Subject: Folding crop-spraying drone for our hire fleet

We rent farm machinery, and our customers keep asking for something that sprays small or wet fields where a tractor can't go. We want a folding six-rotor spraying drone with a 10 L tank, carrying 10 kg of liquid. We would take 1,000 a year.

Our hirers are farmers, not pilots. They fold and unfold the machine many times a day, land it badly, knock whatever hangs low, and hose it down every evening. The arms must fold without tools and must not grow slack with wear. Our workshop must be able to change a complete motor unit without soldering.

Folded, it has to stand in our vans in a space 1,100 x 1,000 mm and 600 mm high. Open, with its blades spread, it must stay within our 2.2 m landing mats. Two people lift it in and out, so it may weigh 18 kg at most with batteries in and the tank empty.

With a full tank it should hover for 10 minutes, and for gusts it needs a lift of 1.3 times its full weight for 10 seconds. It should spray at least 3 L/min, over a strip at least 3 m wide from 2 m above the crop. The filler must take our 70 mm filling spout.

It must run on the battery packs that we already charge: two per aircraft, giving 44.4 V together. Each is 22.2 V, 16 Ah, 76 x 65 x 189 mm and 1.95 kg, with an XT90-S plug that bears 90 A for good and 120 A for 10 seconds.

It will meet pesticide, fertiliser, dust and full sun.

We know that you are a small drone builder, that you assemble by hand, and that your moulders can't run tools that unscrew a thread. Please plan for that.

# The design

## What six rotors must lift

I budget 14.5 kg with packs and 24.5 kg with liquid. Hovering, each rotor lifts 24.5 x 9.81 / 6 = 40 N. I size the arms for 118 N, which is 12 kgf. The rotor stands 373 mm outside the fold, so the joint sees 118 x 0.373 = 44 N m.

A 584 mm rotor sweeps 0.268 m², and 40 N ideally costs 312 W. At 65 % overall efficiency, six draw 2,900 W, or 65 A.

## Main choices

| Choice | Taken | Rejected | Why it loses |
|---|---|---|---|
| Rotor | 584 mm, 702 mm from the centre | 762 mm | With the tips just touching, the radius is 762 + 381 = 1,143 mm; the mat allows 1,100 |
| | | 457 mm | Power grows by 584/457 to 3,700 W, which leaves 9.2 minutes |
| Fold | sideways, 113° | downwards | From a pin 420 mm above ground, the pod's nose reaches 373 + 50 = 423 mm down |
| Lock | screwed sleeve on a cone | cross pin | A worn pin stays loose; the sleeve can follow the wear |
| Nozzles | under four arms | 1.4 m boom | It needs a fold of its own to enter 1.1 m |

Neighbouring blade tips pass 702 - 584 = 118 mm apart. The tank hangs between the legs. The packs lie on top of it, under the body, and slide in from the rear.

## A joint that folds by hand and stays tight

The fold pin stands 24 mm beside the arm's axis, so the leads pass through the middle. A nylon socket on the inner arm and a nylon tongue on the outer tube each carry half of a cone. A sleeve screws over both and wedges them together. It stops 4 mm short of the socket's face, and at 4° a side that spare travel takes up 0.56 mm on the diameter.

- Inner arm: an aluminium octagon, 34 mm across flats with a 1.5 mm wall. At the root clamp it bears 118 x 0.552 = 65 N m, or about 46 MPa.
- Outer tube: carbon, 30 x 27 mm. Where it leaves the tongue it bears 118 x 0.300 = 35 N m, or 39 MPa.
- Fold pin: M4, class 12.9. I estimate 585 MPa at full thrust, so a stainless screw must not replace it.

Folded, each tube snaps into a claw on the next arm. The claw's mouth is 27.8 mm for a 30 mm tube.

## Rotor and motor

The motor drives the propeller directly. I estimate that hovering takes 1.1 N m at 3,700 rpm; the motor gives 1.5 N m continuously and 2.9 for seconds. That peak is worth about 40 x 2.9 / 1.1 = 105 N, so the 118 N case covers it. The lower bearing takes the thrust against a shoulder in the pod, and the upper one steadies the shaft.

Each blade turns on a bush between two aluminium straps, and folds. At 6,200 rpm a 37 g blade pulls about 2 kN.

## From tank to crop

Liquid leaves the sump through a strainer. An 8 mm hose takes it to a bought 3.5 L/min pump and a flow meter, and 6 mm hoses go on to four nozzles. Each nozzle hangs on a rod with a silicone root, which gives way when knocked. A notch in the rod and a hexagon on the tip set every 110° fan across the flight path.

## Current and water

The packs are in series. The flight controller holds their current to the plugs' limits, 90 A for good and 120 A for 10 s, except in gusts, where the model still allows 200 A for one second. That exceeds the plugs' rating by two thirds, so 120 A must be the limit in gusts too. Each arm has its own 70 A fuse. The main path has none, because a blown main fuse would drop the aircraft. Yet a short there could set the packs alight: each needs a slow fuse beside its plug that carries 120 A and outlasts the arms' fuses, so that it opens only on a short in the main path, which ends the flight anyway.

Power and signal leads run inside the arms, with slack for folding. Each speed controller lies on a finned lid that closes the pod on a sponge gasket. Rubber bushes seal the leads.

## Materials and processes at 1,000 a year

| Pieces | Material | Process, and what it asks |
|---|---|---|
| Canopy, lower shell | ASA | injection moulded; 1.5° draft, 3 mm lap |
| Hinge parts, claws, blades, skid tees, plug holders, nozzle and mast mounts | PA6-GF30 | injection moulded; true seats and threads machined afterwards |
| Pods, lids, bells, root clamps, leg sockets | aluminium A380 | die-cast with draft; seats machined where needed |
| Inner arms; leg blocks, tank clamps | aluminium 6061-T6; 6063-T6 | extruded and sawn; constant sections |
| Frame plates; propeller straps | aluminium 6061-T6; 7075-T6 | laser cut, drilled |
| Brackets, rear plate, pump cage | aluminium 5052-H32 | laser cut, bent |
| Deck, battery plate | phenolic laminate | routed |
| Motor shafts | stainless 420 | turned, hardened, ground |
| Drop rods; mast | aluminium 6061-T6; 7075-T6 | sawn |
| Tank | HDPE | rotationally moulded, 2.5 mm wall; drawn pins form the slanted insert pockets |
| Filler neck, outlet bung and cap | HDPE | turned, threads included; neck and bung welded to the tank |
| Filler cap, collar; tether | PP; TPE | injection moulded; cap threads turned |
| Bushes, grommets, cap gasket; nozzle roots | EPDM; silicone | pressed; the gasket die-cut |
| Pod gaskets, skid cushions | foam | die-cut; sawn |
| Lamp lenses; circuit boards | PC; FR4 | moulded; etched and varnished |

Outer tubes, legs and skids are carbon tube, bought cut. Motor stators and magnet rings, bearings, electronic units, pump, nozzles and fittings are also bought.

## Building and mending it

The frame comes first: lower plate, clamps, inner arms, ring plate. Then follow the lower shell, legs, power board, skids, hinges and power units. The tank is completed on the bench with pump, camera and battery plate, and bolts to the legs with four M5 screws. Hoses, flight controller, canopy, propellers and packs finish the job.

To change a motor unit, the workshop removes the canopy (seven screws), unplugs the leads that come up through the deck, takes the deck off (six screws) and unplugs the arm. It then loosens four clamp screws and takes out one lock screw. The unit comes off with its leads, whose plugs pass through the arm. On a spraying arm the nozzle mount's two screws come out too.

## Check

| Target | Verdict |
|---|---|
| 10 L, 10 kg | to be tested by filling the first tanks |
| 18 kg without liquid | to be weighed: the pieces add up to about 16.2 kg, over the 14.5 kg budget but inside the limit; the metal tongues, catches, switches, fuses and seals still to come aren't in that sum |
| Folded 1,100 x 1,000 x 600 mm | met: about 945 x 860 x 516 mm, antenna included |
| Open within 2.2 m | met: 1,404 + 584 = 1,988 mm |
| Hover 10 minutes | to be tested: 80 % of 710 Wh at 2,900 W gives 11.8 minutes, or 10.6 at the higher mass |
| 1.3 times weight for 10 s | to be tested: (116/65)^(2/3) = 1.5, or 1.4 at the higher mass; pump and electronics take up to 4 of the 120 A |
| 3 L/min | to be tested; the pump is rated at 3.5 |
| 3 m strip | to be tested; the fans' geometry gives 7 m in still air |
| 70 mm spout | met: the strainer is 72.8 mm inside at its narrowest |
| Your packs and plugs | packs met: drawn at your 76 x 65 x 189 mm; plugs missed, by the 200 A allowed in gusts. At the higher mass, 120 A still lifts 1.4 times the weight; flight in gusts is to be tested |
| Fold without tools, take up wear | met by hand sleeves with 4 mm in reserve; wear life to be tested |
| Motor unit without soldering | met: its 15.6 x 8 mm power plug passes the hinge's 26 mm way |
| Daily hosing | missed from below, where the belly is open; from above, to be tested |
| Hard landings, knocks, chemicals, dust and sun | to be tested |
| 1,000 a year, no unscrewing moulds | moulds met: no thread in the plastic pieces that we make is moulded; the number isn't shown: the hours of hand assembly for each aircraft have to be worked out |

These are the weak spots:

- The tongue's knuckle is the tightest nylon section: an estimated 92 MPa at full thrust, against about 110. The tongue must be die-cast in A380, which yields at about 160 MPa, 1.7 times the load, but weighs twice as much; being stiffer, it also draws more of the load, so tongue, fold pin and nylon socket have to be worked out again to the same margin.
- The arm tilts the rotor by about 2.3° at full thrust. Its first bending mode has to be worked out against the rotor's speed and the controller's response before release.
- The lock sleeve has no detent, so the pilot must check it. A spring catch must keep it from unwinding, and a switch in each joint, worked by the sleeve's pressure because its tight place moves with wear, must keep the motors from starting until the sleeve is tight, but never stop them in flight.
- The belly is open at its lead slots, vent and leg notches. The aircraft must not be hosed from below. Rubber seals round the leads, antennas and legs must close it, and a splash guard must cover the vent; cooling has then to be tested.
- The packs have no cut-out; the controller has to land on low voltage.
- At the higher mass a full aircraft weighs 26.2 kg. Where flying rules change at 25 kg, it must carry less, or lose 1.2 kg, plus whatever the parts still to come add, to keep your 10 kg of liquid; I have still to ask you which rules apply.

Open points, none of them in the model that follows yet:

- tongue, fold pin, socket, sleeve and pack fuses: no release without them
- belly: no release before it can be hosed
- gust current: no release before its limit is cut from 200 to 120 A

design.py (build123d, millimetres) builds the pieces and their assembly, and ends with product, the parts list, where each made piece names the folder of its shop programs. Its other words: bodies: what moves as one, the first standing still; joins: how the copies of a body hold; joints: a tree, each at 0 in the pose drawn; stops: copies that meet at the end of a range; cables: drawn only; order: each copy with the way it comes from, and how far; show: about six seconds of the product at work; slings: cloth or cord fast to two bodies; limbs: a latch, tab or flap that bends as part of its piece; yearly: how many are made in a year; spec: the ratings, loads, sizes and flows of such a product; drives: what moves each axis; tools: tool points with their payload; balances: it walks, flies, swims or balances. Part 1 of 5:

FILE: design.py
"""Folding six-rotor crop sprayer with a 10 L tank. The filler cap and the camera are at the front, +y."""
import math
from collections import namedtuple
from functools import cache

from build123d import *


# Layout
ARMS = 6
ROTOR_R = 702  # centre to rotor
ARM_Z = 420  # arm axes and the seam of the shells, over the floor
FOLD_R = 329  # centre to fold pin, along the arm
SPRAY_ARMS = (0, 1, 2, 3)  # the side and front arms carry nozzles
ROTOR_POSE = (119, 102, 45, 86, 106, 99)  # direction of each propeller, from +x

UP = (Align.CENTER, Align.CENTER, Align.MIN)
DOWN = (Align.CENTER, Align.CENTER, Align.MAX)
SIDES = (1, -1)
CORNERS = ((1, 1), (-1, 1), (-1, -1), (1, -1))
PITCH = {3: 0.5, 4: 0.7, 5: 0.8}
CLEAR = {3: 3.4, 4: 4.5, 5: 5.5}

Bore = namedtuple("Bore", "at along d depth tap tap_depth ream sink", defaults=(0, 0, 0, 0))


def tan(angle):
    return math.tan(math.radians(angle))


def polar(r, angle):
    return r * math.cos(math.radians(angle)), r * math.sin(math.radians(angle))


def turned(point, angle):
    """A point of the plan, turned about the origin."""
    c, s = polar(1, angle)
    return point[0] * c - point[1] * s, point[0] * s + point[1] * c


def both_sides(half):
    """Points on the +x side, then their mirror images in reverse."""
    return [*half, *[(-p[0], *p[1:]) for p in reversed(half)]]


def inset(outline, by):
    """A polygon with every side moved inward."""
    ring = [Vector(*p) for p in outline]
    hand = math.copysign(1, sum(a.cross(b).Z for a, b in zip(ring, ring[1:] + ring[:1])))
    moved = []
    for a, b, c in zip(ring[-1:] + ring[:-1], ring, ring[1:] + ring[:1]):
        m, n = (Vector(0, 0, hand).cross(side).normalized() for side in (b - a, c - b))
        moved.append(tuple(b + (m + n) * (by / (1 + m.dot(n))))[:2])
    return moved


def drafted(outline, z0, z1, draft=1.0, plane=Plane.XY):
    """A prism that has the outline at z0 and leans inward towards z1."""
    with BuildPart() as prism:
        for z, by in ((z0, 0), (z1, abs(z1 - z0) * tan(draft))):
            with BuildSketch(plane.offset(z)):
                add(Face(Wire.make_polygon(inset(outline, by))))
        loft(ruled=True)
    return prism.part


def oblong(x0, x1, y0, y1):
    return [(x0, y0), (x1, y0), (x1, y1), (x0, y1)]


def octagon(flats):
    return [polar(flats / 2 / math.cos(math.pi / 8), 22.5 + 45 * k) for k in range(8)]


def peg(at, along, d, length, draft=0.0):
    """A round bar from a point; with draft it narrows towards its far end."""
    plane, far = Plane(origin=at, z_dir=along), d / 2 - length * tan(draft)
    return Solid.make_cone(d / 2, far, length, plane) if draft else Solid.make_cylinder(d / 2, length, plane)


def spun(profile, axis=Axis.Z):
    """A profile of (radius, distance along the axis), turned all round."""
    with BuildPart() as solid:
        with BuildSketch(Plane.XZ if axis == Axis.Z else Plane.XY):
            add(Face(Wire.make_polygon(profile if axis == Axis.Z else [(along, r) for r, along in profile])))
        revolve(axis=axis)
    return solid.part


def rounded_hull(points, radius):
    with BuildPart() as hull:
        ConvexPolyhedron(points)
        offset(amount=radius, kind=Kind.ARC)
    return hull.part


def tapped(at, along, size, thread, depth):
    return Bore(at, along, size - PITCH[size], depth, size, thread)


def drillings(holes):
    """What drills, reamers and taps take away."""
    cuts = []
    for h in holes:
        r, full = (h.ream or h.d) / 2, max(h.tap, h.ream or h.d) / 2
        mouth = [(full, 0), (full, h.tap_depth), (r, h.tap_depth)] if h.tap else [(h.sink / 2, 0), (r, h.sink / 2 - r)] if h.sink else [(r, 0)]
        cuts.append(spun([(0, 0), *mouth, (r, h.depth), (0, h.depth + 0.6 * r)]).moved(Plane(origin=h.at, z_dir=h.along).location))
    return cuts


def thread(male, d, pitch, start, end):
    return {"male": male, "d": d, "pitch": pitch, "from": list(start), "to": list(end)}


def threads_of(holes):
    return [thread(False, h.tap, PITCH[h.tap], h.at, Vector(h.at) + Vector(h.along).normalized() * h.tap_depth) for h in holes if h.tap]


def facing(at, way):
    """The place of a screw or nut whose +z points that way."""
    return Plane(origin=at, z_dir=way).location


# Standard parts
CAP_HEAD = {3: (5.5, 2.5), 4: (7, 3), 5: (8.5, 4)}  # head, key
BUTTON_HEAD = {3: (5.7, 1.65, 2), 4: (7.6, 2.2, 2.5)}  # head, height, key
PAN_HEAD = {2.2: (4.2, 1.8), 2.9: (5.5, 2.4)}
LOCK_NUT = {3: (5.5, 2.4, 4), 4: (7, 3.2, 5)}  # flats, hexagon, height
CLINCH_HOLE = 4.2  # for an M3 self-clinching nut
TUBE_PLAY, TUBE_CHAMFER = 0.08, 0.6


def make_cap_screw(d, length):
    head, key = CAP_HEAD[d]
    with BuildPart() as screw:
        add(spun([(0, -length), (0.38 * d, -length), (d / 2, 0.12 * d - length), (d / 2, 0), (head / 2, 0), (head / 2, 0.9 * d), (head / 2 - 0.1 * d, d), (0, d)]))
        with BuildSketch(Plane.XY.offset(d)):
            RegularPolygon(key / 2, 6, major_radius=False)
        extrude(amount=-0.55 * d, mode=Mode.SUBTRACT)
    return screw.part


def make_button_screw(d, length):
    head, high, key = BUTTON_HEAD[d]
    with BuildPart() as screw:
        with BuildSketch(Plane.XZ):
            with BuildLine():
                Polyline((0.65 * key, high), (0, high), (0, -length), (0.38 * d, -length), (d / 2, 0.12 * d - length), (d / 2, 0), (head / 2, 0), (head / 2, 0.15 * high))
                RadiusArc((head / 2, 0.15 * high), (0.65 * key, high), -0.6 * head)
            make_face()
        revolve(axis=Axis.Z)
        with BuildSketch(Plane.XY.offset(high)):
            RegularPolygon(key / 2, 6, major_radius=False)
        extrude(amount=-0.6 * high, mode=Mode.SUBTRACT)
    return screw.part


def make_tapping_screw(d, length):
    head, high = PAN_HEAD[d]
    with BuildPart() as screw:
        add(spun([(0, -length), (0.1 * d, -length), (d / 2, 0.8 * d - length), (d / 2, 0), (head / 2, 0), (head / 2, 0.55 * high), (head / 3, high), (0, high)]))
        with Locations((0, 0, high)):
            Box(head / 2, head / 8, high, mode=Mode.SUBTRACT)
            Box(head / 8, head / 2, high, mode=Mode.SUBTRACT)
    return screw.part


def make_lock_nut(d):
    flats, hexagon, high = LOCK_NUT[d]
    with BuildPart() as nut:
        with BuildSketch():
            RegularPolygon(flats / 2, 6, major_radius=False)
        extrude(amount=hexagon)
        Cylinder(0.47 * flats, high, align=UP)
        Hole(d / 2)
    return nut.part


def make_dowel(d, length):
    with BuildPart() as dowel:
        Cylinder(d / 2, length, align=UP)
        chamfer(dowel.edges().filter_by(GeomType.CIRCLE), d / 10)
    return dowel.part


def make_ring(bore, outside, length):
    """A washer, spacer, bearing ring or length of tube, standing on z = 0."""
    with BuildPart() as ring:
        Cylinder(outside / 2, length, align=UP)
        Hole(bore / 2)
    return ring.part


def make_tube(bore, outside, length):
    """Carbon tube, ground under its size and chamfered, so that it enters a bore of that size."""
    with BuildPart() as tube:
        Cylinder((outside - TUBE_PLAY) / 2, length, align=UP)
        chamfer(tube.edges().filter_by(GeomType.CIRCLE), TUBE_CHAMFER)
        Hole(bore / 2)
    return tube.part


def make_clinch_nut():
    with BuildPart() as nut:
        add(spun([(1.5, -0.9), (CLINCH_HOLE / 2, -0.9), (CLINCH_HOLE / 2, 0), (3.15, 0), (3.15, 1.5), (1.5, 1.5)]))
    return nut.part


def make_cable_grommet(bore, hole, flange, panel, lip=2):
    """The panel reaches down from z = 0."""
    with BuildPart() as grommet:
        add(spun([(bore / 2, lip), (flange / 2 - 1, lip), (flange / 2, 0), (hole / 2, 0), (hole / 2, -panel), (flange / 2, -panel), (flange / 2 - 1, -panel - lip), (bore / 2, -panel - lip)]))
    return grommet.part


def make_standoff(length):
    with BuildPart() as standoff:
        with BuildSketch():
            RegularPolygon(2.75, 6, major_radius=False)
            Circle(1.5, mode=Mode.SUBTRACT)
        extrude(amount=length)
    return standoff.part


# Shells: z = 0 is the seam
SHELL_WALL = 2.2
SHELL_SKIN = 2.6  # the roof, measured upright
SHELL_DRAFT = 1.5
LAP_H, LAP_PLAY = 3, 0.1  # the canopy comes down outside a lip of the lower shell, which sheds spray and wash water
FACET_R, FACET_HALF = 160, 34  # the flat that each arm leaves by
PLAN_HALF = [(0, 194), (42, 174), turned((FACET_R, FACET_HALF - 4), 60), turned((FACET_R, -FACET_HALF), 60), (139, 52), (FACET_R, FACET_HALF),
             (FACET_R, -FACET_HALF), (139, -52), turned((FACET_R, FACET_HALF), -60), turned((FACET_R, -FACET_HALF), -60)]
PLAN = both_sides(PLAN_HALF)[:-1]
PLAN_ROUND, NOSE_ROUND, RIM_ROUND, BELLY_ROUND = 6, 55, 3, 6
ARM_HOLE = 46
CROWN = ((-170, 28, 500), (-125, 54, 420), (-80, 70, 330), (-10, 78, 280), (55, 70, 310), (125, 46, 480), (195, 19, 1200))  # y, height, radius across
REAR_WING = ((-170, 26.5, 520), (-125, 50.5, 440), (-80, 64, 340), (-10, 70.5, 290), (55, 64, 320), (125, 42, 500), (195, 16, 1200))
SHOULDER = ((-170, 22, 1100), (-125, 39, 720), (-80, 50, 560), (-10, 57, 500), (55, 54, 520), (125, 38, 800), (195, 15, 1500))
FRONT_WING_DROP = 1.2
CROWN_EDGE = [(51, -165), (70, -3), (83, 194)]  # creases of the roof, rear to front
FRONT_WING_EDGE = [(55, -10), (122, 16), (96, 194)]
REAR_WING_EDGE = [(63, -165), (90, -60), (117, -32), (119, 24)]
CREASE_RUN = (0.8, -0.35)  # of the steps, for each mm that they fall
BELLY_DEPTH = 60
BELLY_FLOOR = [(29, 108), (87, 84), (106, 30), (106, -30), (91, -99), (44, -131)]  # centres of the corner radii
BELLY_TOP, BELLY_FLARE = -12, [(23, 230), (135, 161), (206, 36), (206, -36), (131, -145), (54, -177)]
RIM_SCREW_Z, TAB_DEPTH, TAB_W = 6, 7.4, 4.8
RIM_SCREWS = [((0, PLAN_HALF[-1][1]), (0, -1))] + [  # place on the wall, and the way out
    ((s * (a[0] + (b[0] - a[0]) * f), a[1] + (b[1] - a[1]) * f), (s * (a[1] - b[1]), b[0] - a[0]))
    for a, b, f in ((PLAN_HALF[0], PLAN_HALF[1], 0.7), (PLAN_HALF[3], PLAN_HALF[4], 0.5), (PLAN_HALF[7], PLAN_HALF[8], 0.5)) for s in SIDES]
RIM_SEATS = [Plane(origin=Vector(*at, RIM_SCREW_Z) - Vector(*way).normalized() * RIM_SCREW_Z * tan(SHELL_DRAFT),
                   z_dir=Vector(*way).normalized() + Vector(0, 0, tan(SHELL_DRAFT))) for at, way in RIM_SCREWS]
CANOPY_HOLES = [Bore(tuple(p.origin), tuple(-p.z_dir), 2.5, 3) for p in RIM_SEATS]
TAB_PILOTS = [Bore(tuple(p.origin - p.z_dir * SHELL_WALL), tuple(-p.z_dir), 1.7, TAB_DEPTH + 0.6) for p in RIM_SEATS]
LAMP_Z, LAMP_W, LAMP_H = -14, 26, 12
REAR_WALL_Y = PLAN_HALF[-1][1]
CUP_XY = 36  # the cups that hang the lower shell
LEG_Y, LEG_NOTCH = 64, (95, 152, 16, -21)  # notch: from x, to x, half width, top; a leg socket goes in through it
LEAD_SLOT = oblong(112, 134, -24, 24)  # for the battery leads and the whip antennas
REAR_VENT = oblong(-18, 18, -147, -128)

# Centre frame
PLATE_T = 1.5
CLAMP_H = 20  # arm axis to each plate
CLAMP_R, CLAMP_L = 84, 66  # root clamps
CLAMP_BOLTS = [(x, s * 22) for x in (8, 58) for s in SIDES]
FRAME_BOLTS = [turned((CLAMP_R + x, y), 60 * k) for k in range(ARMS) for x, y in CLAMP_BOLTS]
PLATE_QUARTER = [turned((151, 29), 60), turned((151, -29), 60), (129, 47), (151, 29)]
PLATE_OUTLINE = both_sides([*PLATE_QUARTER, *[(x, -y) for x, y in reversed(PLATE_QUARTER)]])[::-1]
OPENING_R, DECK_R, DECK_SLOT_Y = 66, 84, 50  # the power board unplugs, and lifts out through the opening
DECK_T, DECK_SCREWS = 5, [polar(74, 30 + 60 * k) for k in range(ARMS)]  # its first mode, 300 Hz, lies over the 207 at which the blades pass at full speed
WHIP_ARMS = (0, 3)
WHIP_BOLTS = [4 * k + n for k in WHIP_ARMS for n in (2, 3)]  # these frame bolts have their nuts in the whip brackets
RING_NUT_HOLES = [Bore((x, y, PLATE_T), (0, 0, -1), CLINCH_HOLE, PLATE_T + 1) for x, y in DECK_SCREWS]
LOWER_NUT_HOLES = [Bore((x, y, PLATE_T), (0, 0, -1), CLINCH_HOLE, PLATE_T + 1) for n, (x, y) in enumerate(FRAME_BOLTS) if n not in WHIP_BOLTS]  # so a root clamp is tightened from above alone
LEAD_HOLE, LEAD_HOLE_AT = 25, (69, 41)  # for grommets
BOARD_RISE, BOARD_T, BOARD_R = 10, 1.6, 62  # distribution board
INNER_FLATS, INNER_WALL, INNER_LAND = 34, 1.5, 3.8  # the lands that take the screws
END_FLATS, END_L = 33.5, 51.5  # the extrusion holds only 0.3 each way, so the end in the hinge socket is milled to size
INNER_FROM, INNER_TO = CLAMP_R + 2, FOLD_R - 13


@cache
def dome(rows, drop):
    with BuildPart() as roof:
        for y, high, radius in rows:
            edge = high - drop - radius + math.sqrt(radius**2 - 175**2)
            with BuildSketch(Plane.XZ.offset(-y)):
                with BuildLine():
                    ThreePointArc((-175, edge), (0, high - drop), (175, edge))
                    Polyline((175, edge), (175, -40), (-175, -40), (-175, edge))
                make_face()
        loft()
    return roof.part


def plateau(crease, roof, drop):
    """The room inside a pair of creases that run straight over a roof, with sloping sides."""
    def on_side(x, y, level):
        fall = max(point.Z for point, _ in roof.find_intersection_points(Axis((x, y, 0), (0, 0, 1)))) - level
        return Vector(x + CREASE_RUN[0] * fall, y + CREASE_RUN[1] * fall, level - drop)

    ends = []
    for level in (10, 84):
        runs = [[on_side(a[0] + (b[0] - a[0]) * f, a[1] + (b[1] - a[1]) * f, level) for f in (0, 0.33, 0.67, 1)] for a, b in zip(crease, crease[1:])]
        right, left = ([Edge.make_spline([Vector(s * p.X, p.Y, p.Z) for p in points], parameters=[0, 0.33, 0.67, 1]) for points in runs] for s in SIDES)
        ends.append(Wire([*right, Edge.make_line(right[-1] @ 1, left[-1] @ 1), *reversed(left), Edge.make_line(left[0] @ 0, right[0] @ 0)]))
    return Solid.make_loft(ends, ruled=True)


@cache
def shell_sides(wall, high, draft=SHELL_DRAFT):
    """The walls of the shells, up or down from the seam."""
    with BuildPart() as sides:
        with BuildSketch() as plan:
            Polygon(*inset(PLAN[::-1], wall), align=None)
            nose = plan.vertices().sort_by(Axis.Y)[-1]
            corners = [v for v in plan.vertices() if v.Y < nose.Y]
            fillet(nose, NOSE_ROUND - wall)
            fillet([plan.vertices().sort_by_distance(v)[0] for v in corners], PLAN_ROUND)
        extrude(amount=high, taper=draft)
    return sides.part


@cache
def canopy_form(inside=False):
    wall, drop = (SHELL_WALL, SHELL_SKIN) if inside else (0, 0)
    with BuildPart() as form:
        for rows, sunk, crease in ((SHOULDER, 0, None), (REAR_WING, 0, REAR_WING_EDGE), (CROWN, FRONT_WING_DROP, FRONT_WING_EDGE), (CROWN, 0, CROWN_EDGE)):
            tier = dome(rows, drop + sunk) & shell_sides(wall, 90)
            if not inside:
                tier = tier.solid().fillet(RIM_ROUND, tier.faces().sort_by(SortBy.AREA).filter_by(GeomType.BSPLINE)[-1].edges())
            add(tier & plateau(crease, dome(rows, 0), drop) if crease else tier)
    return form.part


def arm_holes(length=60):
    return [peg((*polar(FACET_R - 8, 60 * k), 0), (*polar(1, 60 * k), 0), ARM_HOLE, length) for k in range(ARMS)]


@cache
def canopy_moulding():
    with BuildPart() as canopy:
        add(canopy_form())
        add(canopy_form(True), mode=Mode.SUBTRACT)
        add(shell_sides((SHELL_WALL - LAP_PLAY) / 2, LAP_H + 2 * LAP_PLAY), mode=Mode.SUBTRACT)
        add(arm_holes(), mode=Mode.SUBTRACT)
    return canopy.part


def make_canopy():
    with BuildPart() as canopy:
        add(canopy_moulding())
        add(drillings(CANOPY_HOLES), mode=Mode.SUBTRACT)
    return canopy.part


@cache
def belly_form(wall=0.0):
    rings = ((BELLY_FLOOR, -BELLY_DEPTH), (BELLY_FLARE, BELLY_TOP), (BELLY_FLARE, 20))
    with BuildPart() as form:
        add(rounded_hull(both_sides([(*p, z + BELLY_ROUND) for ring, z in rings for p in ring]), BELLY_ROUND - wall))
        add(shell_sides(wall, -70), mode=Mode.INTERSECT)
    return form.part


def shell_cups(inside=False):
    wall = SHELL_WALL * inside
    return [peg((sx * CUP_XY, sy * CUP_XY, -BELLY_DEPTH), (0, 0, 1), 17 - 2 * wall, BELLY_DEPTH - CLAMP_H - PLATE_T - wall, 3) for sx, sy in CORNERS]


def belly_openings():
    x0, x1, half, top = LEG_NOTCH
    legs = [drafted(oblong(sx * x0, sx * x1, sy * LEG_Y - half - 1, sy * LEG_Y + half + 1), -BELLY_DEPTH - 1, top, 2) for sx, sy in CORNERS]
    slots = [drafted(outline, -BELLY_DEPTH - 1, -40, 2) for outline in (LEAD_SLOT, [(-x, y) for x, y in LEAD_SLOT], REAR_VENT)]
    return legs + slots


def lamp_window(length=13):
    with BuildPart() as window:
        with BuildSketch(Plane.XZ.offset(-REAR_WALL_Y - 11)):
            with Locations((0, LAMP_Z)):
                SlotOverall(LAMP_W, LAMP_H)
        extrude(amount=length)
    return window.part


@cache
def lower_shell_moulding():
    with BuildPart() as tabs:  # they locate the canopy and take its screws
        for at, way in RIM_SCREWS:
            plane = Plane(origin=(*at, 0), x_dir=way, z_dir=(0, 0, 1))
            add(drafted(oblong(-SHELL_WALL - TAB_DEPTH, -SHELL_WALL - 0.05, -TAB_W / 2, TAB_W / 2), 0, 11, SHELL_DRAFT, plane))
            add(drafted(oblong(-SHELL_WALL - 1, -0.7 * SHELL_WALL, -TAB_W / 2, TAB_W / 2), 0, LAP_H, SHELL_DRAFT, plane))
            add(drafted(oblong(-SHELL_WALL - TAB_DEPTH, -1, -TAB_W / 2, TAB_W / 2), 0, -BELLY_DEPTH, -0.6, plane) & belly_form(0.5))
    with BuildPart() as shell:
        add(belly_form())
        add(belly_form(SHELL_WALL), mode=Mode.SUBTRACT)
        add(shell_sides((SHELL_WALL + LAP_PLAY) / 2, LAP_H) - shell_sides(SHELL_WALL, LAP_H, -0.5))
        add(tabs.part)
        add(shell_cups())
        add(shell_cups(True) + belly_openings() + arm_holes() + [lamp_window()], mode=Mode.SUBTRACT)
        with Locations([(sx * CUP_XY, sy * CUP_XY, 0) for sx, sy in CORNERS]):
            Hole(CLEAR[3] / 2)
    return shell.part


def make_lower_shell():
    with BuildPart() as shell:
        add(lower_shell_moulding())
        add(drillings(TAB_PILOTS), mode=Mode.SUBTRACT)
    return shell.part


def make_status_lamp():
    """Its lens looks along +z; the flange lies inside the wall."""
    with BuildPart() as lamp:
        with BuildSketch():
            SlotOverall(LAMP_W + 6, LAMP_H - 0.6)
        extrude(amount=-5)
        with BuildSketch():
            SlotOverall(LAMP_W - 0.4, LAMP_H - 0.4)
        extrude(amount=3.2)
        fillet(lamp.faces().sort_by(Axis.Z)[-1].edges(), 1)
    return lamp.part


def make_grommet():
    """Along +x from the face of the shell."""
    with BuildPart() as grommet:
        add(spun([(0, -4), (ARM_HOLE / 2 - 0.6, -4), (ARM_HOLE / 2, -3), (ARM_HOLE / 2, 0), (27, 0), (27, 1.5), (25, 3.5), (21, 5), (0, 5)], Axis.X))
        with BuildSketch(Plane.YZ):
            Polygon(*octagon(INNER_FLATS - 1), align=None)  # stretched over the arm
        extrude(amount=6, both=True, mode=Mode.SUBTRACT)
    return grommet.part


def ring_plate_outline():
    with BuildSketch() as plate:
        Polygon(*PLATE_OUTLINE, align=None)
        fillet(vertices(), 6)
        Circle(OPENING_R, mode=Mode.SUBTRACT)
        with Locations(FRAME_BOLTS + SOCKET_BOLTS):
            Circle(CLEAR[3] / 2, mode=Mode.SUBTRACT)
    return plate.sketch


def make_ring_plate():
    with BuildPart() as plate:
        extrude(ring_plate_outline(), amount=PLATE_T, dir=(0, 0, 1))
        add(drillings(RING_NUT_HOLES), mode=Mode.SUBTRACT)
    return plate.part


def lower_plate_outline():
    with BuildSketch() as plate:
        Polygon(*PLATE_OUTLINE, align=None)
        fillet(vertices(), 6)
        with GridLocations(2 * LEAD_HOLE_AT[0], 2 * LEAD_HOLE_AT[1], 2, 2):
            Circle(LEAD_HOLE / 2, mode=Mode.SUBTRACT)
        with Locations([FRAME_BOLTS[n] for n in WHIP_BOLTS] + SOCKET_BOLTS + [(sx * CUP_XY, sy * CUP_XY) for sx, sy in CORNERS]):
            Circle(CLEAR[3] / 2, mode=Mode.SUBTRACT)
        with Locations(SOCKET_PILOTS):
            Circle(PILOT_D / 2 + 0.1, mode=Mode.SUBTRACT)
    return plate.sketch


def make_lower_plate():
    with BuildPart() as plate:
        extrude(lower_plate_outline(), amount=PLATE_T, dir=(0, 0, 1))
        add(drillings(LOWER_NUT_HOLES), mode=Mode.SUBTRACT)
    return plate.part


def make_deck():
    with BuildPart() as deck:
        with BuildSketch():
            RegularPolygon(DECK_R, 12)
            fillet(vertices(), 5)
            with Locations([(s * 36, y) for s in SIDES for y in (-30, -15, 0, 15, 30)]):
                SlotOverall(18, 4, mode=Mode.SUBTRACT)
            with GridLocations(1, 2 * DECK_SLOT_Y, 1, 2):
                SlotOverall(CONTROLLER.width + 4, 12, mode=Mode.SUBTRACT)  # for the signal leads
        extrude(amount=DECK_T)
        with Locations(DECK_SCREWS):
            Hole(CLEAR[3] / 2)
    return deck.part


CLAMP_GAP = 0.5  # each half stops short of the arm's axis, so that the bolts squeeze
CLAMP_HOLES = [Bore((x, y, CLAMP_H), (0, 0, -1), CLEAR[3], CLAMP_H) for x, y in CLAMP_BOLTS]


def clamp_seat(x0, x1):
    flat = INNER_FLATS / 2
    half = [(flat + 0.5, CLAMP_GAP), (flat + 0.15, flat * tan(22.5) - 0.15), (flat * tan(22.5), flat)]
    return drafted(both_sides(half), x0, x1, 0, Plane.YZ)


@cache
def clamp_casting():
    with BuildPart() as clamp:
        add(drafted(both_sides([(20, CLAMP_GAP), (19.6, 8), (8, 19.4)]), -1, CLAMP_L + 1, 0, Plane.YZ))
        add(drafted(oblong(0, CLAMP_L, -30, 30), CLAMP_GAP, CLAMP_H, 1.2), mode=Mode.INTERSECT)
        for x, y in CLAMP_BOLTS:
            add(peg((x, y, CLAMP_GAP), (0, 0, 1), 7.6, CLAMP_H - CLAMP_GAP, 1.2))
        for x, y in CLAMP_BOLTS[::2]:
            add(drafted(oblong(x - 1.7, x + 1.7, -y - 4, y + 4), CLAMP_GAP, CLAMP_H, 1.5))
        add(drafted(oblong(14, CLAMP_L - 14, -12, 12), 8, CLAMP_H, -2), mode=Mode.SUBTRACT)  # window
        add(clamp_seat(INNER_FROM - CLAMP_R, CLAMP_L + 1), mode=Mode.SUBTRACT)
        add(clamp_seat(-1, 3) & drafted(oblong(-5, 5, -30, 30), 0, INNER_FLATS / 2 - 2.5, 0), mode=Mode.SUBTRACT)  # the lip that is left is the arm's depth stop
    return clamp.part


def make_root_clamp():
    with BuildPart() as clamp:
        add(clamp_casting())
        add(drillings(CLAMP_HOLES), mode=Mode.SUBTRACT)
    return clamp.part


SOCKET_SCREWS = [(x, way) for x, ways in ((-50, ((0, 1, 0), (0, -1, 0), (0, 0, 1))), (-21, ((0, 1, 0), (0, -1, 0), (0, 0, 1)))) for way in ways]  # from the fold pin
INNER_HOLES = [tapped(tuple(Vector(FOLD_R - INNER_FROM + x, 0, 0) + Vector(way) * END_FLATS / 2), tuple(-Vector(way)), 3, INNER_LAND + 1.2, INNER_LAND + 2.2) for x, way in SOCKET_SCREWS]
LAND = [(INNER_FLATS / 2 - deep, y) for deep, y in ((INNER_WALL, -3.6), (INNER_LAND, -2.6), (INNER_LAND, 2.6), (INNER_WALL, 3.6))]
INNER_BORE = [point for k, corner in enumerate(octagon(INNER_FLATS - 2 * INNER_WALL)) for point in [turned(p, 45 * k) for p in LAND if k in (0, 2, 4)] + [corner]]


def make_inner_arm():
    with BuildPart() as arm:
        with BuildSketch(Plane.YZ):
            Polygon(*octagon(INNER_FLATS), align=None)
            Polygon(*INNER_BORE, align=None, mode=Mode.SUBTRACT)
        extrude(amount=INNER_TO - INNER_FROM)
        with BuildSketch(Plane.YZ.offset(INNER_TO - INNER_FROM)):
            Circle(INNER_FLATS)
            Polygon(*octagon(END_FLATS), align=None, mode=Mode.SUBTRACT)
        extrude(amount=-END_L, mode=Mode.SUBTRACT)
        add(drillings(INNER_HOLES), mode=Mode.SUBTRACT)
    return arm.part


BOARD_OUTLINE = [polar(BOARD_R / math.cos(math.pi / 12), 15 + 30 * k) for k in range(12)]
PACK_PADS = [(10.5, 10.5), (10.5, -10.5), (-10.5, -10.5), (-10.5, 10.5)]  # plus and minus of the right pack, then of the left
PACK_PAD_HOLE, XT60_PADS = 4.5, [(BOARD_R - 18, s * 3.6) for s in SIDES]
XT30, XT30_PITCH, XT30_HOLE, AUX_Y = (10.2, 5.2, 8), 5, 1.8, 56  # upright sockets for the power module and the pump regulator, in reach through the opening
AUX_PADS = [[(XT30_PITCH / 2, s * AUX_Y), (-XT30_PITCH / 2, s * AUX_Y)] for s in SIDES]


def make_power_board():
    with BuildPart() as board:
        with BuildSketch():
            Polygon(*BOARD_OUTLINE, align=None)
            with GridLocations(2 * CUP_XY, 2 * CUP_XY, 2, 2):
                Circle(1.6, mode=Mode.SUBTRACT)
            with Locations(PACK_PADS):
                Circle(PACK_PAD_HOLE / 2, mode=Mode.SUBTRACT)
            with PolarLocations(0, ARMS), Locations(XT60_PADS):
                Circle(1.35, mode=Mode.SUBTRACT)
            with Locations(*AUX_PADS):
                Circle(XT30_HOLE / 2, mode=Mode.SUBTRACT)
        extrude(amount=BOARD_T)
    return board.part


# Each kind of signal lead has a JST GH plug with its own number of ways, so that it fits no socket of another kind.
# The camera's 12 V has a JST XH plug, and the antennas' coaxial leads have MMCX plugs
GH_PITCH, GH_WAYS = 1.25, {"Pair plug": 2, "Signal plug": 3, "Meter plug": 4, "Status plug": 5, "Supply plug": 6, "Link plug": 7, "Satellite plug": 8}
MMCX_D, MMCX_BODY = 2.4, (4, 4, 11)
SIGNAL_PLUGS = {**{name: (GH_PITCH * (ways + 1), 4.2, 5.7) for name, ways in GH_WAYS.items()}, "Camera plug": (12.3, 5.7, 7.5), "Antenna plug": MMCX_BODY}  # width, thickness, length
SOCKET_WALL, SOCKET_DEPTH, PLUG_GRIP = 2.5, 4, 0.03

Module = namedtuple("Module", "length width high front rear", defaults=((), ()))  # the plugs in each end, from -x
CONTROLLER = Module(72, 62, 17, ("Signal plug", "Supply plug", "Satellite plug", "Signal plug", "Meter plug", "Signal plug"),
                    ("Signal plug", "Signal plug", "Status plug", "Pair plug", "Signal plug", "Link plug"))
POWER_MODULE = Module(54, 38, 14, rear=("Supply plug", "Pair plug", "Camera plug"))
RECEIVER = Module(46, 26, 12, ("Pair plug", "Antenna plug", "Antenna plug"), ("Link plug",))
REGULATOR, DAMPING_PAD = Module(47, 34, 24), Module(60, 44, 3)


def plug_outline(width, thick):
    """Two of its corners are cut off, so that it goes in one way only."""
    return above_and_below([(-width / 2, thick / 2), (width / 2 - thick / 3, thick / 2), (width / 2, thick / 6)])


def module_sockets(module, end):
    """The plugs of the front (1) or rear (-1) end, each with the floor of its socket, +z out of it."""
    plugs = module.front if end > 0 else module.rear
    widths = [SIGNAL_PLUGS[plug][0] + SOCKET_WALL for plug in plugs]
    return [(plug, Plane(origin=(sum(widths[:n]) + (widths[n] - sum(widths)) / 2, end * (module.length / 2 - SOCKET_DEPTH), module.high / 2), x_dir=(1, 0, 0), z_dir=(0, end, 0)))
            for n, plug in enumerate(plugs)]


def make_module(module):
    """A cased electronic unit; one without sockets is potted with its leads."""
    with BuildPart() as unit:
        Box(module.width, module.length, module.high, align=UP)
        fillet(unit.edges().filter_by(Axis.Z), 3)
        chamfer(unit.faces().sort_by(Axis.Z)[-1].edges(), 1)
        for plug, floor in module_sockets(module, 1) + module_sockets(module, -1):
            keyed = drafted(plug_outline(*SIGNAL_PLUGS[plug][:2]), 0, SOCKET_DEPTH, 0, floor)
            add(peg(floor.origin, floor.z_dir, MMCX_D, SOCKET_DEPTH) if plug == "Antenna plug" else keyed, mode=Mode.SUBTRACT)
    return unit.part


def make_antenna_plug():
    """MMCX, 50 ohm, crimped on the coaxial lead; along +z from its nose."""
    nose, (d, _, length) = MMCX_D / 2 + PLUG_GRIP, MMCX_BODY
    with BuildPart() as plug:
        add(spun([(0, 0), (nose, 0), (nose, SOCKET_DEPTH), (d / 2, SOCKET_DEPTH), (d / 2, length - 4), (1.4, length - 4), (1.4, length), (0, length)]))
    return plug.part


def make_keyed_plug(width, thick, length):
    """Along +z from its nose; it is a little larger than its socket."""
    with BuildPart() as plug:
        add(drafted(inset(plug_outline(width, thick), -PLUG_GRIP), 0, length, 0))
    return plug.part


# Folding joint: x = 0 at the fold pin, on the arm's axis
TUBE_D, TUBE_BORE = 30, 27  # carbon outer tube
TUBE_FROM, TUBE_TO = 13, ROTOR_R - FOLD_R - 39
PIVOT_Y, FOLD_ANGLE = 24, 113
SEAT_X, SLEEVE_GAP = 10, 4  # the sleeve wedges before it meets this face; the gap takes up 0.55 on the cone's diameter
BARREL_D, BARREL_FROM = 42, -64
SEAT_FLATS, SEAT_LAND, SEAT_RELIEF, SLIDE_DRAFT = END_FLATS + 0.05, 6, 0.3, 0.55  # the inner arm's milled end bears on eight lands, milled parallel
LOCK_D, LOCK_TAPER, TROUGH_TO = 41.6, 4, 44  # a cone, half on each part, that the sleeve wedges shut
TROUGH_ROOT = 5  # radius with which the trough's edges leave the socket's face; they butt on the tongue's half of the cone
THREAD_D, THREAD_PITCH, THREAD_TO, TONGUE_TO = 36, 2, 65, 73
TONGUE_D, TUBE_SEAT, TUBE_LEAD_IN = 33.6, TUBE_D + 0.05, 0.5
LEAD_WAY = 26  # a nylon lip in each half keeps the leads off the cut ends of the inner arm and the tube
TUBE_PIN, TUBE_PIN_X = (4, 6), 22  # a dowel under the sleeve clocks the tube and keeps it in
KNUCKLE_H, KNUCKLE_R, EAR_H = 12, 7, 22.5
KNUCKLE_SLOTS = [((4.5, 19.5), 6.5, 4, 58), ((10.4, 15.9), 4.8, 2.4, 0)]  # centre, length, width, angle; the rib between them ties the pin's eye to the cone
FORK_BACK = -10
SLEEVE_D, SLEEVE_L, SLEEVE_TRAVEL, FLUTES = 47, 52, 34, 30
CLAW_AT, CLAW_REACH, CLAW_T, CLAW_ANGLE, LUG_H = (1, -33), 52.9, 10, 143, 9  # swung out, it is the stop and the catch of the next arm
CLAW_HEEL, CLAW_MOUTH = (6.5, CLAW_T / 2), TUBE_D - 2.2
PAD_R = 21.3  # seats of the screws in the barrel; their tips stay inside the lands of the inner arm
SOCKET_HOLES = [Bore(tuple(Vector(x, 0, 0) + Vector(way) * PAD_R), tuple(-Vector(way)), CLEAR[3], 5) for x, way in SOCKET_SCREWS]
SOCKET_HOLES += [Bore((0, PIVOT_Y, EAR_H), (0, 0, -1), 4.1, 2 * EAR_H + 1), Bore((*CLAW_AT, LUG_H), (0, 0, -1), 3.2, 2 * LUG_H + 1)]
TONGUE_HOLES = [Bore((0, PIVOT_Y, KNUCKLE_H), (0, 0, -1), 4.1, 2 * KNUCKLE_H + 1), Bore((TUBE_PIN_X, LOCK_D / 2, 0), (0, -1, 0), TUBE_PIN[0] - 0.2, 9, ream=TUBE_PIN[0] - 0.05)]
CLAW_H = 20
CLAW_HOLES = [Bore((0, 0, CLAW_H), (0, 0, -1), 3.1, 2 * CLAW_H + 1)]


def lock_r(x):
    return LOCK_D / 2 - (x - SEAT_X) * tan(LOCK_TAPER)


def parted(outline, high, draft=1.0, plane=Plane.XY):
    """A prism that leans inward both ways from a parting at z = 0."""
    return drafted(outline, 0, high, draft, plane) + drafted(outline, 0, -high, draft, plane)


def pilot_cores(at, d, high):
    """A moulded lead for a pin's hole, which is drilled to size."""
    return [peg((*at, 0), (0, 0, s), d, high, -0.6) for s in SIDES]


def trough(to):
    """The socket's trough and the tongue's back have this one taper, so that the sleeve presses them together."""
    return peg((SEAT_X, 0, 0), (1, 0, 0), TONGUE_D, to - SEAT_X, -SLIDE_DRAFT)


def beside_trough():
    """The room for the tongue's half of the cone; its floor forms the trough's edges."""
    wide, between = (drafted(oblong(0, 26, -half, half), SEAT_X, SEAT_X + TROUGH_TO, -SLIDE_DRAFT, Plane.YZ) for half in (26, TONGUE_D / 2 + 0.1))
    with BuildPart() as room:
        add(wide)
        fillet(room.edges().sort_by_distance((SEAT_X, 0, 0))[0], TROUGH_ROOT)
        add(between)  # the tongue swings out between the two radii
    return room.part


def arm_seat():
    """As moulded, with stock on its lands."""
    end, mouth = INNER_TO - FOLD_R, BARREL_FROM - 1
    with BuildPart() as seat:
        add(drafted(octagon(END_FLATS + SEAT_RELIEF), end, mouth, -SLIDE_DRAFT, Plane.YZ))
        for k in range(8):
            add(drafted([turned(p, 45 * k) for p in oblong(SEAT_FLATS / 2 - 0.6, BARREL_D / 2, -SEAT_LAND / 2, SEAT_LAND / 2)], end, mouth, SLIDE_DRAFT, Plane.YZ), mode=Mode.SUBTRACT)
        add(drafted(octagon(END_FLATS - 0.4), BARREL_FROM + 2, BARREL_FROM, -20, Plane.YZ))  # lead-in
    return seat.part


def socket_cores():
    """The inner arm's seat, and the cable way with the trough and the fork's gap."""
    seat_end = INNER_TO - FOLD_R
    with BuildPart() as front:
        add(spun([(0, seat_end), (LEAD_WAY / 2, seat_end), (LEAD_WAY / 2 + 0.1, seat_end + 1.5), (16, seat_end + 4.5), (16.4, SEAT_X), (0, SEAT_X)], Axis.X))
        add(trough(SEAT_X + TROUGH_TO))
        add(beside_trough())
        add(drafted(oblong(8, 40, -KNUCKLE_H, KNUCKLE_H), FORK_BACK, SEAT_X, -SLIDE_DRAFT, Plane.YZ))
    return arm_seat(), front.part


@cache
def socket_moulding():
    stop_y = CLAW_AT[1] + turned(CLAW_HEEL, 180 + CLAW_ANGLE)[1]
    ear = [(-13.5, 6), (SEAT_X, 6), (SEAT_X, 17), (7.5, 27), (2, 32), (-13.5, 32)]
    fan = [[(-11, 10), (-5, 10), (-4.4, 19.2), (-11, 21.2)], [(-3, 9), (8, 9), (7.9, 18), (6.2, 24.5), (4.4, 24), (3.6, 20.2), (-2.6, 18.8)], [(-11, 23.5), (-4.4, 21.6), (-4, 26), (0, 28.5), (0, 30), (-11, 30)]]
    lug = [(-7, -16), (-4.2, CLAW_AT[1] - 2), (-1.2, CLAW_AT[1] - 5.3), (3.2, CLAW_AT[1] - 5.3), (5.5, CLAW_AT[1] - 3), (6, stop_y), (SEAT_X, stop_y), (SEAT_X, -16)]
    with BuildPart() as socket:
        add(parted(ear, EAR_H))
        add(parted(lug, LUG_H))
        for s in SIDES:
            add([drafted(pocket, s * EAR_H, s * (KNUCKLE_H + 3.5), 2) for pocket in fan], mode=Mode.SUBTRACT)
            add(drafted(oblong(-2.5, 7.4, -28.8, -19), s * LUG_H, s * 1.5, 2), mode=Mode.SUBTRACT)
        add(spun([(0, BARREL_FROM), (BARREL_D / 2, BARREL_FROM), (BARREL_D / 2, 5), (SLEEVE_D / 2 - 0.5, 7), (SLEEVE_D / 2 - 0.5, SEAT_X), (LOCK_D / 2, SEAT_X),
                  (lock_r(TROUGH_TO - 1), TROUGH_TO - 1), (lock_r(TROUGH_TO) - 0.3, TROUGH_TO), (0, TROUGH_TO)], Axis.X))
        for x, way in SOCKET_SCREWS:
            add(peg(Vector(x, 0, 0) + Vector(way) * 19, way, 7.5, PAD_R - 19))
        for s in SIDES:
            add(peg((-35.5, 0, s * 19), (0, 0, s), 13, 3, 5))  # round plugs, moulded in one with it
        add(peg((-12, -19, 0), (0, -1, 0), 4, -CLAW_AT[1] - CLAW_T / 2 - 19))  # the stowed claw rests on it
        add([*socket_cores(), *pilot_cores((0, PIVOT_Y), 3.2, EAR_H), *pilot_cores(CLAW_AT, 2.5, LUG_H)], mode=Mode.SUBTRACT)
    return socket.part


def make_hinge_socket():
    with BuildPart() as socket:
        add(socket_moulding())
        add(drafted(octagon(SEAT_FLATS), INNER_TO - FOLD_R, BARREL_FROM, 0, Plane.YZ), mode=Mode.SUBTRACT)
        add(drillings(SOCKET_HOLES), mode=Mode.SUBTRACT)
    return socket.part


def tongue_core():
    mouth = TUBE_SEAT / 2 - 0.05
    return spun([(0, -2), (LEAD_WAY / 2 - 0.2, -2), (LEAD_WAY / 2, TUBE_FROM), (mouth - (TONGUE_TO - TUBE_FROM) * tan(SLIDE_DRAFT), TUBE_FROM), (mouth, TONGUE_TO), (0, TONGUE_TO)], Axis.X)


def knuckle_cores():
    """Round-ended slots core the knuckle and the cone's root, from below and above."""
    mouth, floor = 16, 1.5
    with BuildPart() as cores:
        with BuildSketch(Plane.XY.offset(-mouth)):
            for at, length, width, angle in KNUCKLE_SLOTS:
                with Locations(at):
                    SlotOverall(length, width, rotation=angle)
        extrude(amount=mouth - floor, taper=1)
        mirror(about=Plane.XY)
    return cores.part


@cache
def tongue_moulding():
    start, root, high = SEAT_X + 0.3, SEAT_X - 1.7, KNUCKLE_H - 0.2
    knuckle = [(SEAT_X - 0.5, PIVOT_Y), *[(x, PIVOT_Y + y) for x, y in (polar(KNUCKLE_R, a) for a in range(51, 234, 26))], (5, 9.5), (start + 2, 9.5), (start + 2, 15.5), (SEAT_X - 0.5, 15.7)]
    edge = [(x, -0.25 - (x - SEAT_X) * tan(SLIDE_DRAFT)) for x in (TROUGH_TO + 0.3, SEAT_X + TROUGH_ROOT + 1)]  # at the parting; the draft lifts it on to the trough's edges
    beside = [(0, -30), (TROUGH_TO + 0.3, -30), *edge, (SEAT_X - 1, TROUGH_ROOT + 0.2), (0, TROUGH_ROOT + 0.2)]
    with BuildPart() as tongue:
        add(spun([(0, root), (lock_r(root), root), (lock_r(TROUGH_TO - 1), TROUGH_TO - 1), (THREAD_D / 2, TROUGH_TO + 0.6), (THREAD_D / 2, THREAD_TO), (TONGUE_D / 2, THREAD_TO + 1.2),
                  (TONGUE_D / 2, TONGUE_TO), (0, TONGUE_TO)], Axis.X))
        add(parted(beside, 25, -1), mode=Mode.SUBTRACT)
        add(trough(TROUGH_TO + 1))
        add(parted(oblong(0, start, -30, 30), 25, -0.55) - parted(oblong(0, 20, 14.7, 30), high), mode=Mode.SUBTRACT)  # the cone runs on into the knuckle, as its root
        add(parted(knuckle, high))
        add([knuckle_cores(), tongue_core(), *pilot_cores((0, PIVOT_Y), 3.4, high)], mode=Mode.SUBTRACT)
    return tongue.part


def make_hinge_tongue():
    with BuildPart() as tongue:
        add(tongue_moulding())
        add(spun([(0, TUBE_FROM), (TUBE_SEAT / 2, TUBE_FROM), (TUBE_SEAT / 2, TONGUE_TO - TUBE_LEAD_IN), (TUBE_SEAT / 2 + TUBE_LEAD_IN, TONGUE_TO), (0, TONGUE_TO)], Axis.X), mode=Mode.SUBTRACT)  # bored true
        add(drillings(TONGUE_HOLES), mode=Mode.SUBTRACT)
    return tongue.part


def make_outer_tube():
    """Its two holes are drilled in one jig, square to each other, and set the rotor's axis parallel to the fold pin."""
    with BuildPart() as tube:
        add(make_tube(TUBE_BORE, TUBE_D, TUBE_TO - TUBE_FROM).moved(Location((TUBE_FROM, 0, 0), (0, 90, 0))))
        add([peg((TUBE_PIN_X, 0, 0), (0, 1, 0), TUBE_PIN[0], TUBE_D), peg((ROTOR_R - FOLD_R + POD_PIN[0], 0, 0), (0, 0, 1), 3.1, TUBE_D)], mode=Mode.SUBTRACT)
    return tube.part


SLEEVE_X = SEAT_X + SLEEVE_GAP
SLEEVE_THREAD = TROUGH_TO + 4 - SEAT_X  # where it starts
THREAD_CORE = THREAD_D - 1.08 * THREAD_PITCH
SLEEVE_CONE = [(lock_r(SLEEVE_X) + 0.6, 0), *[(lock_r(SLEEVE_X + z), z) for z in (0.8, TROUGH_TO - SEAT_X)], (THREAD_D / 2, SLEEVE_THREAD - 2), (THREAD_D / 2, SLEEVE_THREAD)]


def sleeve_bore(threaded=True):
    """As finished, or as moulded, with stock for boring."""
    if threaded:
        return [*SLEEVE_CONE, (THREAD_D / 2, SLEEVE_L)]
    return [(r - 0.3, z) for r, z in SLEEVE_CONE[:-1]] + [(THREAD_CORE / 2 - 0.1, SLEEVE_THREAD + 1), (THREAD_CORE / 2 - 0.3, SLEEVE_L)]


def make_lock_sleeve(threaded=True):
    """Along +z from its inboard end."""
    r = SLEEVE_D / 2
    with BuildPart() as sleeve:
        add(spun([*sleeve_bore(threaded), (19.8, SLEEVE_L), (20.6, SLEEVE_L - 1), (20.8, 45.5), (r - 1.6, 44), (r - 0.5, 30), (r, 0)]))
        flute = drafted(oblong(r - 1.1, r + 2, -0.8, 0.8), 3, 45.5, -0.7)
        with PolarLocations(0, FLUTES):
            add(flute, mode=Mode.SUBTRACT)
    return sleeve.part


def above_and_below(half):
    return [*half, *[(x, -z) for x, z in reversed(half)]]

@cache
def claw_moulding():
    """The pin is the z axis, and the jaw lies towards +x."""
    half = CLAW_T / 2
    outline = above_and_below([(-5, CLAW_H), (8, CLAW_H), (28, 14.5), (44, 15.2), (60, 16.8), (66, 17.6), (74, 19.2)])
    mouth = above_and_below([(CLAW_REACH, CLAW_MOUTH / 2), (CLAW_REACH + 7, CLAW_MOUTH / 2), (CLAW_REACH + 22, 17.6)])  # snaps over the tube, with a lead-in
    with BuildPart() as claw:
        add(parted(outline, half, 1, Plane.XZ))
        add([peg((CLAW_REACH, 0, 0), (0, s, 0), TUBE_D + 5, half, 1) for s in SIDES])
        add([peg((CLAW_REACH, 0, 0), (0, s, 0), TUBE_D + 0.2, half, -1) for s in SIDES], mode=Mode.SUBTRACT)
        add(parted(mouth, half, -1, Plane.XZ), mode=Mode.SUBTRACT)
        add(parted(oblong(-6, CLAW_HEEL[0] - half * tan(1), -LUG_H - 0.1, LUG_H + 0.1), half, -1, Plane.XZ), mode=Mode.SUBTRACT)
        for s in SIDES:  # ribbed on both faces
            for x0, x1, z0, z1 in ((9.5, 17, 16.5, 14.5), (19, 26, 14, 12), (28, 34.5, 12, 12.8)):
                add([drafted([(x0, f0 * z0), (x1, f0 * z1), (x1, f1 * z1), (x0, f1 * z0)], s * half, s * 1.2, 2, Plane.XZ)
                     for f0, f1 in ((-1, -0.42), (-0.28, 0.28), (0.42, 1))], mode=Mode.SUBTRACT)
            for f in SIDES:
                add(drafted(oblong(-3, 7.5, f * (LUG_H + 1.8), f * (CLAW_H - 1.8)), s * half, s * 2.7, 3, Plane.XZ), mode=Mode.SUBTRACT)
                add(drafted([(36.3, f * 6.5), (40, f * 12), (40.2, f * 13.3), (36.3, f * 13.1)], s * half, s * 1.2, 2, Plane.XZ), mode=Mode.SUBTRACT)
            add(drafted([(-6, s * 1), (-1, s * 6), (-6, s * 6)], -30, 30, 0), mode=Mode.SUBTRACT)  # the knuckles' corners clear the lug
    return claw.part


def make_stow_claw():
    with BuildPart() as claw:
        add(claw_moulding())
        add(drillings(CLAW_HOLES), mode=Mode.SUBTRACT)
    return claw.part


# Power unit: origin where the rotor's axis meets the arm's
POD_R, POD_TOP, POD_RIM, POD_WALL, POD_DRAFT = 36, 6, -15, 2.5, 1.2
LID_Z, LID_STOP_D = -16, 6  # the lid is screwed down on four stops, and squeezes its gasket by a third
POD_GASKET_W, POD_GASKET_T = 3, 1.5
NOSE = above_and_below([(15, 29), (47, 19.5), (50, 17)])
NOSE_X = NOSE[2][0]
LAMP_WALL_X, BROW_Z = 44, -5  # under its brow the nose is set back, and the lamp is bedded in sealant on that wall
SHORT_NOSE = above_and_below([NOSE[0], (LAMP_WALL_X, 20.4)])
POD_CLAMP_D, POD_CLAMP_FROM = 35, -87
POD_TUBE_END = TUBE_TO + FOLD_R - ROTOR_R
POD_BAND_D, POD_BAND_TO = 38, -66  # the wall is thicker where the screws draw it
POD_SLIT, POD_SLIT_TO, POD_LUG_H, POD_LUG_UNDER, SLIT_END_D = 1.6, -43, 9, -10, 3  # each slit runs the length of the socket, and ends in a drilled hole
POD_CLAMP_SCREWS = [(x, s * 19.8) for x in (-81, -72) for s in SIDES]  # 0.4 N m each, with thread locker: the casting bears 90 MPa, and holds 15 N m and 1 kN
LID_SCREWS = [polar(30.5, a) for a in (55, 125, 235, 305)]
LID_T, LID_INSET, FIN_H, NOZZLE_FACE_Z = 2, 0.4, 3, -24
NOZZLE_SCREWS = [(0, s * 14.2) for s in SIDES]  # the power unit's standard nozzle face: two M3, 28.4 apart
POD_WAY, POD_WAY_Z, BUSH_SQUEEZE = (22, 13), -4, 0.4  # a rubber bush shuts it round the leads
POD_LEADS = [(4.6, 4), (0, 2), (-4.6, 4)]  # y and diameter of plus, signal and minus
POD_PIN = (-48, 0, 18.5)  # the tip of this screw stands in a hole of the tube: it clocks the pod and keeps it on
POD_LEAD_IN, HUB_LEAD_IN = 0.8, 0.5
POD_FLUTES = [s * 90 + 8 * (n - 2.5) for s in SIDES for n in range(6)]  # cooling grooves in both flanks
PHASE_WAY, PHASE_WAY_Y, PHASE_LEAD_D, PHASE_LANE = (14.4, 6.5), 24, 3.5, 4.4  # the stator's leads pass the roof in a second bush
LENS_Z, LAMP_LEAD_Y = -10.1, -5
HUB_D, HUB_FROM, HUB_TO, HUB_LIP = 28, -1, 25.5, 17  # the inside of the motor
HUB_SEAT, HUB_FLAT = HUB_D - 0.06, 13  # the flat clocks the stator, with its leads over their bush
LOWER_BEARING, UPPER_BEARING = (10, 13.8, 22, 6), (10, 12.9, 19, 5)  # 6900 and 6800: bore, inner ring, outside, width
UPPER_BEARING_Z, BEARING_PRESS, PRELOAD_H = 20.2, 0.015, 0.8  # each bearing lies between a shoulder and the rotor; N7 seats, C3 play
LOWER_SEAT_R, UPPER_SEAT_R = [(bearing[2] - BEARING_PRESS) / 2 for bearing in (LOWER_BEARING, UPPER_BEARING)]
STATOR_D, STATOR_H, STATOR_Z, SLOTS, POLES = 62, 15, 10.5, 24, 28
BELL_D, YOKE_BORE, YOKE_FROM, YOKE_TO = 70, 67, 6.8, 28.5
BELL_TOP, VANES = 37, 14
SHAFT_D, SHAFT_HEAD, SHAFT_END, CIRCLIP_T = 10, (12.98, 2), -4, 1
STRAP_T, STRAP_GAP, BLADE_PIVOT_R, POST_R, HUB_SCREW_R = 4, 11, 27, 12.5, 10.5
BELL_HOLES = [tapped((0, s * HUB_SCREW_R, BELL_TOP), (0, 0, -1), 3, 7.8, 8.8) for s in SIDES]
POD_TOP_HOLES = [Bore((x, y, POD_LUG_H), (0, 0, -1), CLEAR[3], POD_LUG_H - 0.7) for x, y in POD_CLAMP_SCREWS]
POD_TOP_HOLES += [tapped((x, y, -POD_SLIT / 2), (0, 0, -1), 3, 10.5, 11.5) for x, y in POD_CLAMP_SCREWS]
POD_TOP_HOLES += [tapped(POD_PIN, (0, 0, -1), 3, 5, 6)]
POD_RIM_HOLES = [tapped((x, y, LID_Z), (0, 0, 1), 3, 7, 9.5) for x, y in LID_SCREWS]
POD_SIDE_HOLES = [Bore((POD_SLIT_TO, s * 21, 0), (0, -s, 0), SLIT_END_D, 8) for s in SIDES]
POD_SIDE_HOLES += [Bore((LAMP_WALL_X, LAMP_LEAD_Y, LENS_Z), (-1, 0, 0), 5.5, POD_WALL + 1)]  # the lamp's plug passes it
LID_HOLES = [tapped((x, y, NOZZLE_FACE_Z), (0, 0, 1), 3, 5.3, 6.1) for x, y in NOZZLE_SCREWS]  # blind, so that the lid stays tight
LID_PIPS, LID_PIP = [(s * 24, 0) for s in SIDES], (3, 1.5)  # they locate the speed controller


def pod_room():
    """The controller's room, open below; the hub and four bosses stand in it."""
    high = POD_TOP - POD_WALL - POD_RIM
    with BuildPart() as room:
        add(peg((0, 0, POD_RIM), (0, 0, 1), 2 * (POD_R - POD_WALL), high, 2))
        flanks = drafted(oblong(-LID_SCREWS[0][0], LID_SCREWS[0][0], -POD_R, POD_R), POD_RIM, POD_RIM + high, 0)
        add(flanks - peg((0, 0, POD_RIM), (0, 0, 1), 2 * (POD_R - POD_WALL - 1), high, 2), mode=Mode.SUBTRACT)  # the wall is thicker behind the grooves
        add(drafted(inset(SHORT_NOSE, POD_WALL + 0.2), POD_RIM, POD_RIM + high, 2))
        add(nose_slope(POD_WALL), mode=Mode.SUBTRACT)
        for x, y in LID_SCREWS:
            web = [turned(p, math.degrees(math.atan2(y, x))) for p in oblong(math.hypot(x, y), POD_R + 2, -3, 3)]
            add([peg((x, y, POD_RIM), (0, 0, 1), 6.6, high, -2), drafted(web, POD_RIM, POD_RIM + high, -2)], mode=Mode.SUBTRACT)
        add(peg((0, 0, HUB_FROM), (0, 0, 1), HUB_D, POD_TOP, -2), mode=Mode.SUBTRACT)
        with BuildSketch(Plane.XY.offset(POD_TOP)):
            with Locations((0, PHASE_WAY_Y)):
                SlotOverall(*PHASE_WAY, rotation=90)
        extrude(amount=-POD_WALL - 0.5, taper=-3)
    return room.part


def nose_slope(wall=0.0):
    return drafted([(37, POD_TOP + 0.8 - 1.25 * wall), (NOSE_X + 2, -4.5 - 1.25 * wall), (NOSE_X + 2, 12), (37, 12)], -40, 40, 0, Plane.XZ)


def pod_slits():
    return drafted(oblong(-26, 26, -POD_SLIT / 2, POD_SLIT / 2), POD_SLIT_TO, POD_CLAMP_FROM - 1, -0.55, Plane.YZ)


def pod_cable_way():
    with BuildPart() as way:
        with BuildSketch(Plane.YZ.offset(POD_TUBE_END)):
            with Locations((0, POD_WAY_Z)):
                SlotOverall(*POD_WAY)
        extrude(amount=9, taper=1)
    return way.part


@cache
def pod_blank():
    """The die casting before its socket and seats are sunk."""
    with BuildPart() as pod:
        add([peg((0, 0, 0), (0, 0, math.copysign(1, z)), 2 * POD_R, abs(z), POD_DRAFT) for z in (POD_TOP, POD_RIM)])
        add([drafted(NOSE, 0, z, POD_DRAFT) for z in (POD_TOP, POD_RIM)])
        add([nose_slope(), drafted(oblong(LAMP_WALL_X, NOSE_X + 2, -POD_R, POD_R), BROW_Z, POD_RIM, -POD_DRAFT)], mode=Mode.SUBTRACT)
        r, band = POD_CLAMP_D / 2, POD_BAND_D / 2
        add(spun([(0, POD_CLAMP_FROM), (band + 0.5, POD_CLAMP_FROM), (band + 0.5, POD_CLAMP_FROM + 1), (band, POD_CLAMP_FROM + 1.5), (band, POD_BAND_TO), (r, POD_BAND_TO + 6),
                  (r, -38), (r - 2, -36.5), (0, -36.2)], Axis.X))
        add([drafted(oblong(-41, -28, -14.8, 14.8), 0, z, 1.5) for z in (POD_TOP, -12.5)])
        for s in SIDES:
            lug = [(-85.3, s * 14), (-85.3, s * 22), (-84, s * 23.6), (-69, s * 23.6), (-67.5, s * 22), (-67.5, s * 14)]
            add([drafted(lug, 0, z, 1.5) for z in (POD_LUG_H, POD_LUG_UNDER)])
            add(parted(oblong(-59.5, -39, s * 16 - 1.9, s * 16 + 1.9), 6, 3))
            add([parted(oblong(x - 1.1, x + 1.1, s * 17.5 - 3, s * 17.5 + 3), 7, 1.5) for x in range(-59, -38, 4)])  # ribs
        add(peg((0, 0, POD_TOP), (0, 0, 1), HUB_D + 4, STATOR_Z - POD_TOP, 2))
        add(peg(POD_PIN, (0, 0, -1), 7.5, 4, -3))
        add([drafted([turned(p, a) for p in oblong(POD_R - 1.3, POD_R + 1, -1.3, 1.3)], POD_RIM, -6, 1.5) for a in POD_FLUTES], mode=Mode.SUBTRACT)
        add(pod_room(), mode=Mode.SUBTRACT)
        add([peg((x, y, POD_RIM), (0, 0, -1), LID_STOP_D, POD_RIM - LID_Z, 3) for x, y in LID_SCREWS])
    return pod.part


def make_pod():
    upper, lower = UPPER_SEAT_R, LOWER_SEAT_R
    with BuildPart() as pod:
        add(pod_blank())
        add(spun([(0, STATOR_Z), (HUB_SEAT / 2, STATOR_Z), (HUB_SEAT / 2, HUB_TO - HUB_LEAD_IN), (HUB_SEAT / 2 - HUB_LEAD_IN, HUB_TO), (0, HUB_TO)]))  # the stator is bonded on this
        add(drafted(oblong(HUB_FLAT, HUB_D, -HUB_D, HUB_D), STATOR_Z, HUB_TO, 0), mode=Mode.SUBTRACT)
        step = HUB_FROM + LOWER_BEARING[3]
        add(spun([(0, HUB_FROM), (lower + 0.4, HUB_FROM), (lower, HUB_FROM + 0.4), (lower, step), (HUB_LIP / 2 + 0.3, step), (HUB_LIP / 2, UPPER_BEARING_Z), (upper, UPPER_BEARING_Z),
                  (upper, HUB_TO - 0.4), (upper + 0.4, HUB_TO), (0, HUB_TO)]), mode=Mode.SUBTRACT)
        socket = [(0, POD_CLAMP_FROM), (TUBE_D / 2 + POD_LEAD_IN, POD_CLAMP_FROM), (TUBE_D / 2, POD_CLAMP_FROM + POD_LEAD_IN), (TUBE_D / 2, POD_TUBE_END), (0, POD_TUBE_END)]
        add([spun(socket, Axis.X), pod_slits(), pod_cable_way()], mode=Mode.SUBTRACT)
        add(drillings(POD_TOP_HOLES + POD_RIM_HOLES + POD_SIDE_HOLES), mode=Mode.SUBTRACT)
    return pod.part


@cache
def lid_casting():
    under = LID_Z - LID_T
    with BuildPart() as lid:
        add(peg((0, 0, LID_Z), (0, 0, -1), 2 * (POD_R - LID_INSET), LID_T, 3))
        add(drafted(inset(NOSE, LID_INSET), LID_Z, under, 3))
        add([peg((x, y, LID_Z), (0, 0, 1), *LID_PIP, 5) for x, y in LID_PIPS])
        for x in [4.5 * k for k in range(-7, 11)]:
            half = math.sqrt((POD_R - 2) ** 2 - (abs(x) + 1) ** 2) if x < 24 else 24.5 - 0.3 * (x - 24)
            half = 20 if 12 < abs(x) < 20 else half  # clear of the screws
            add(drafted(oblong(x - 1, x + 1, -half, half), under, under - FIN_H, 4))
        for x, y in LID_SCREWS:
            add(peg((x, y, LID_Z), (0, 0, -1), CLEAR[3], LID_T, -3), mode=Mode.SUBTRACT)
        for x, y in NOZZLE_SCREWS:
            add(peg((x, y, under), (0, 0, -1), 7.6, under - NOZZLE_FACE_Z, 3))
    return lid.part


def make_pod_lid():
    with BuildPart() as lid:
        add(lid_casting())
        add(drillings(LID_HOLES), mode=Mode.SUBTRACT)
    return lid.part
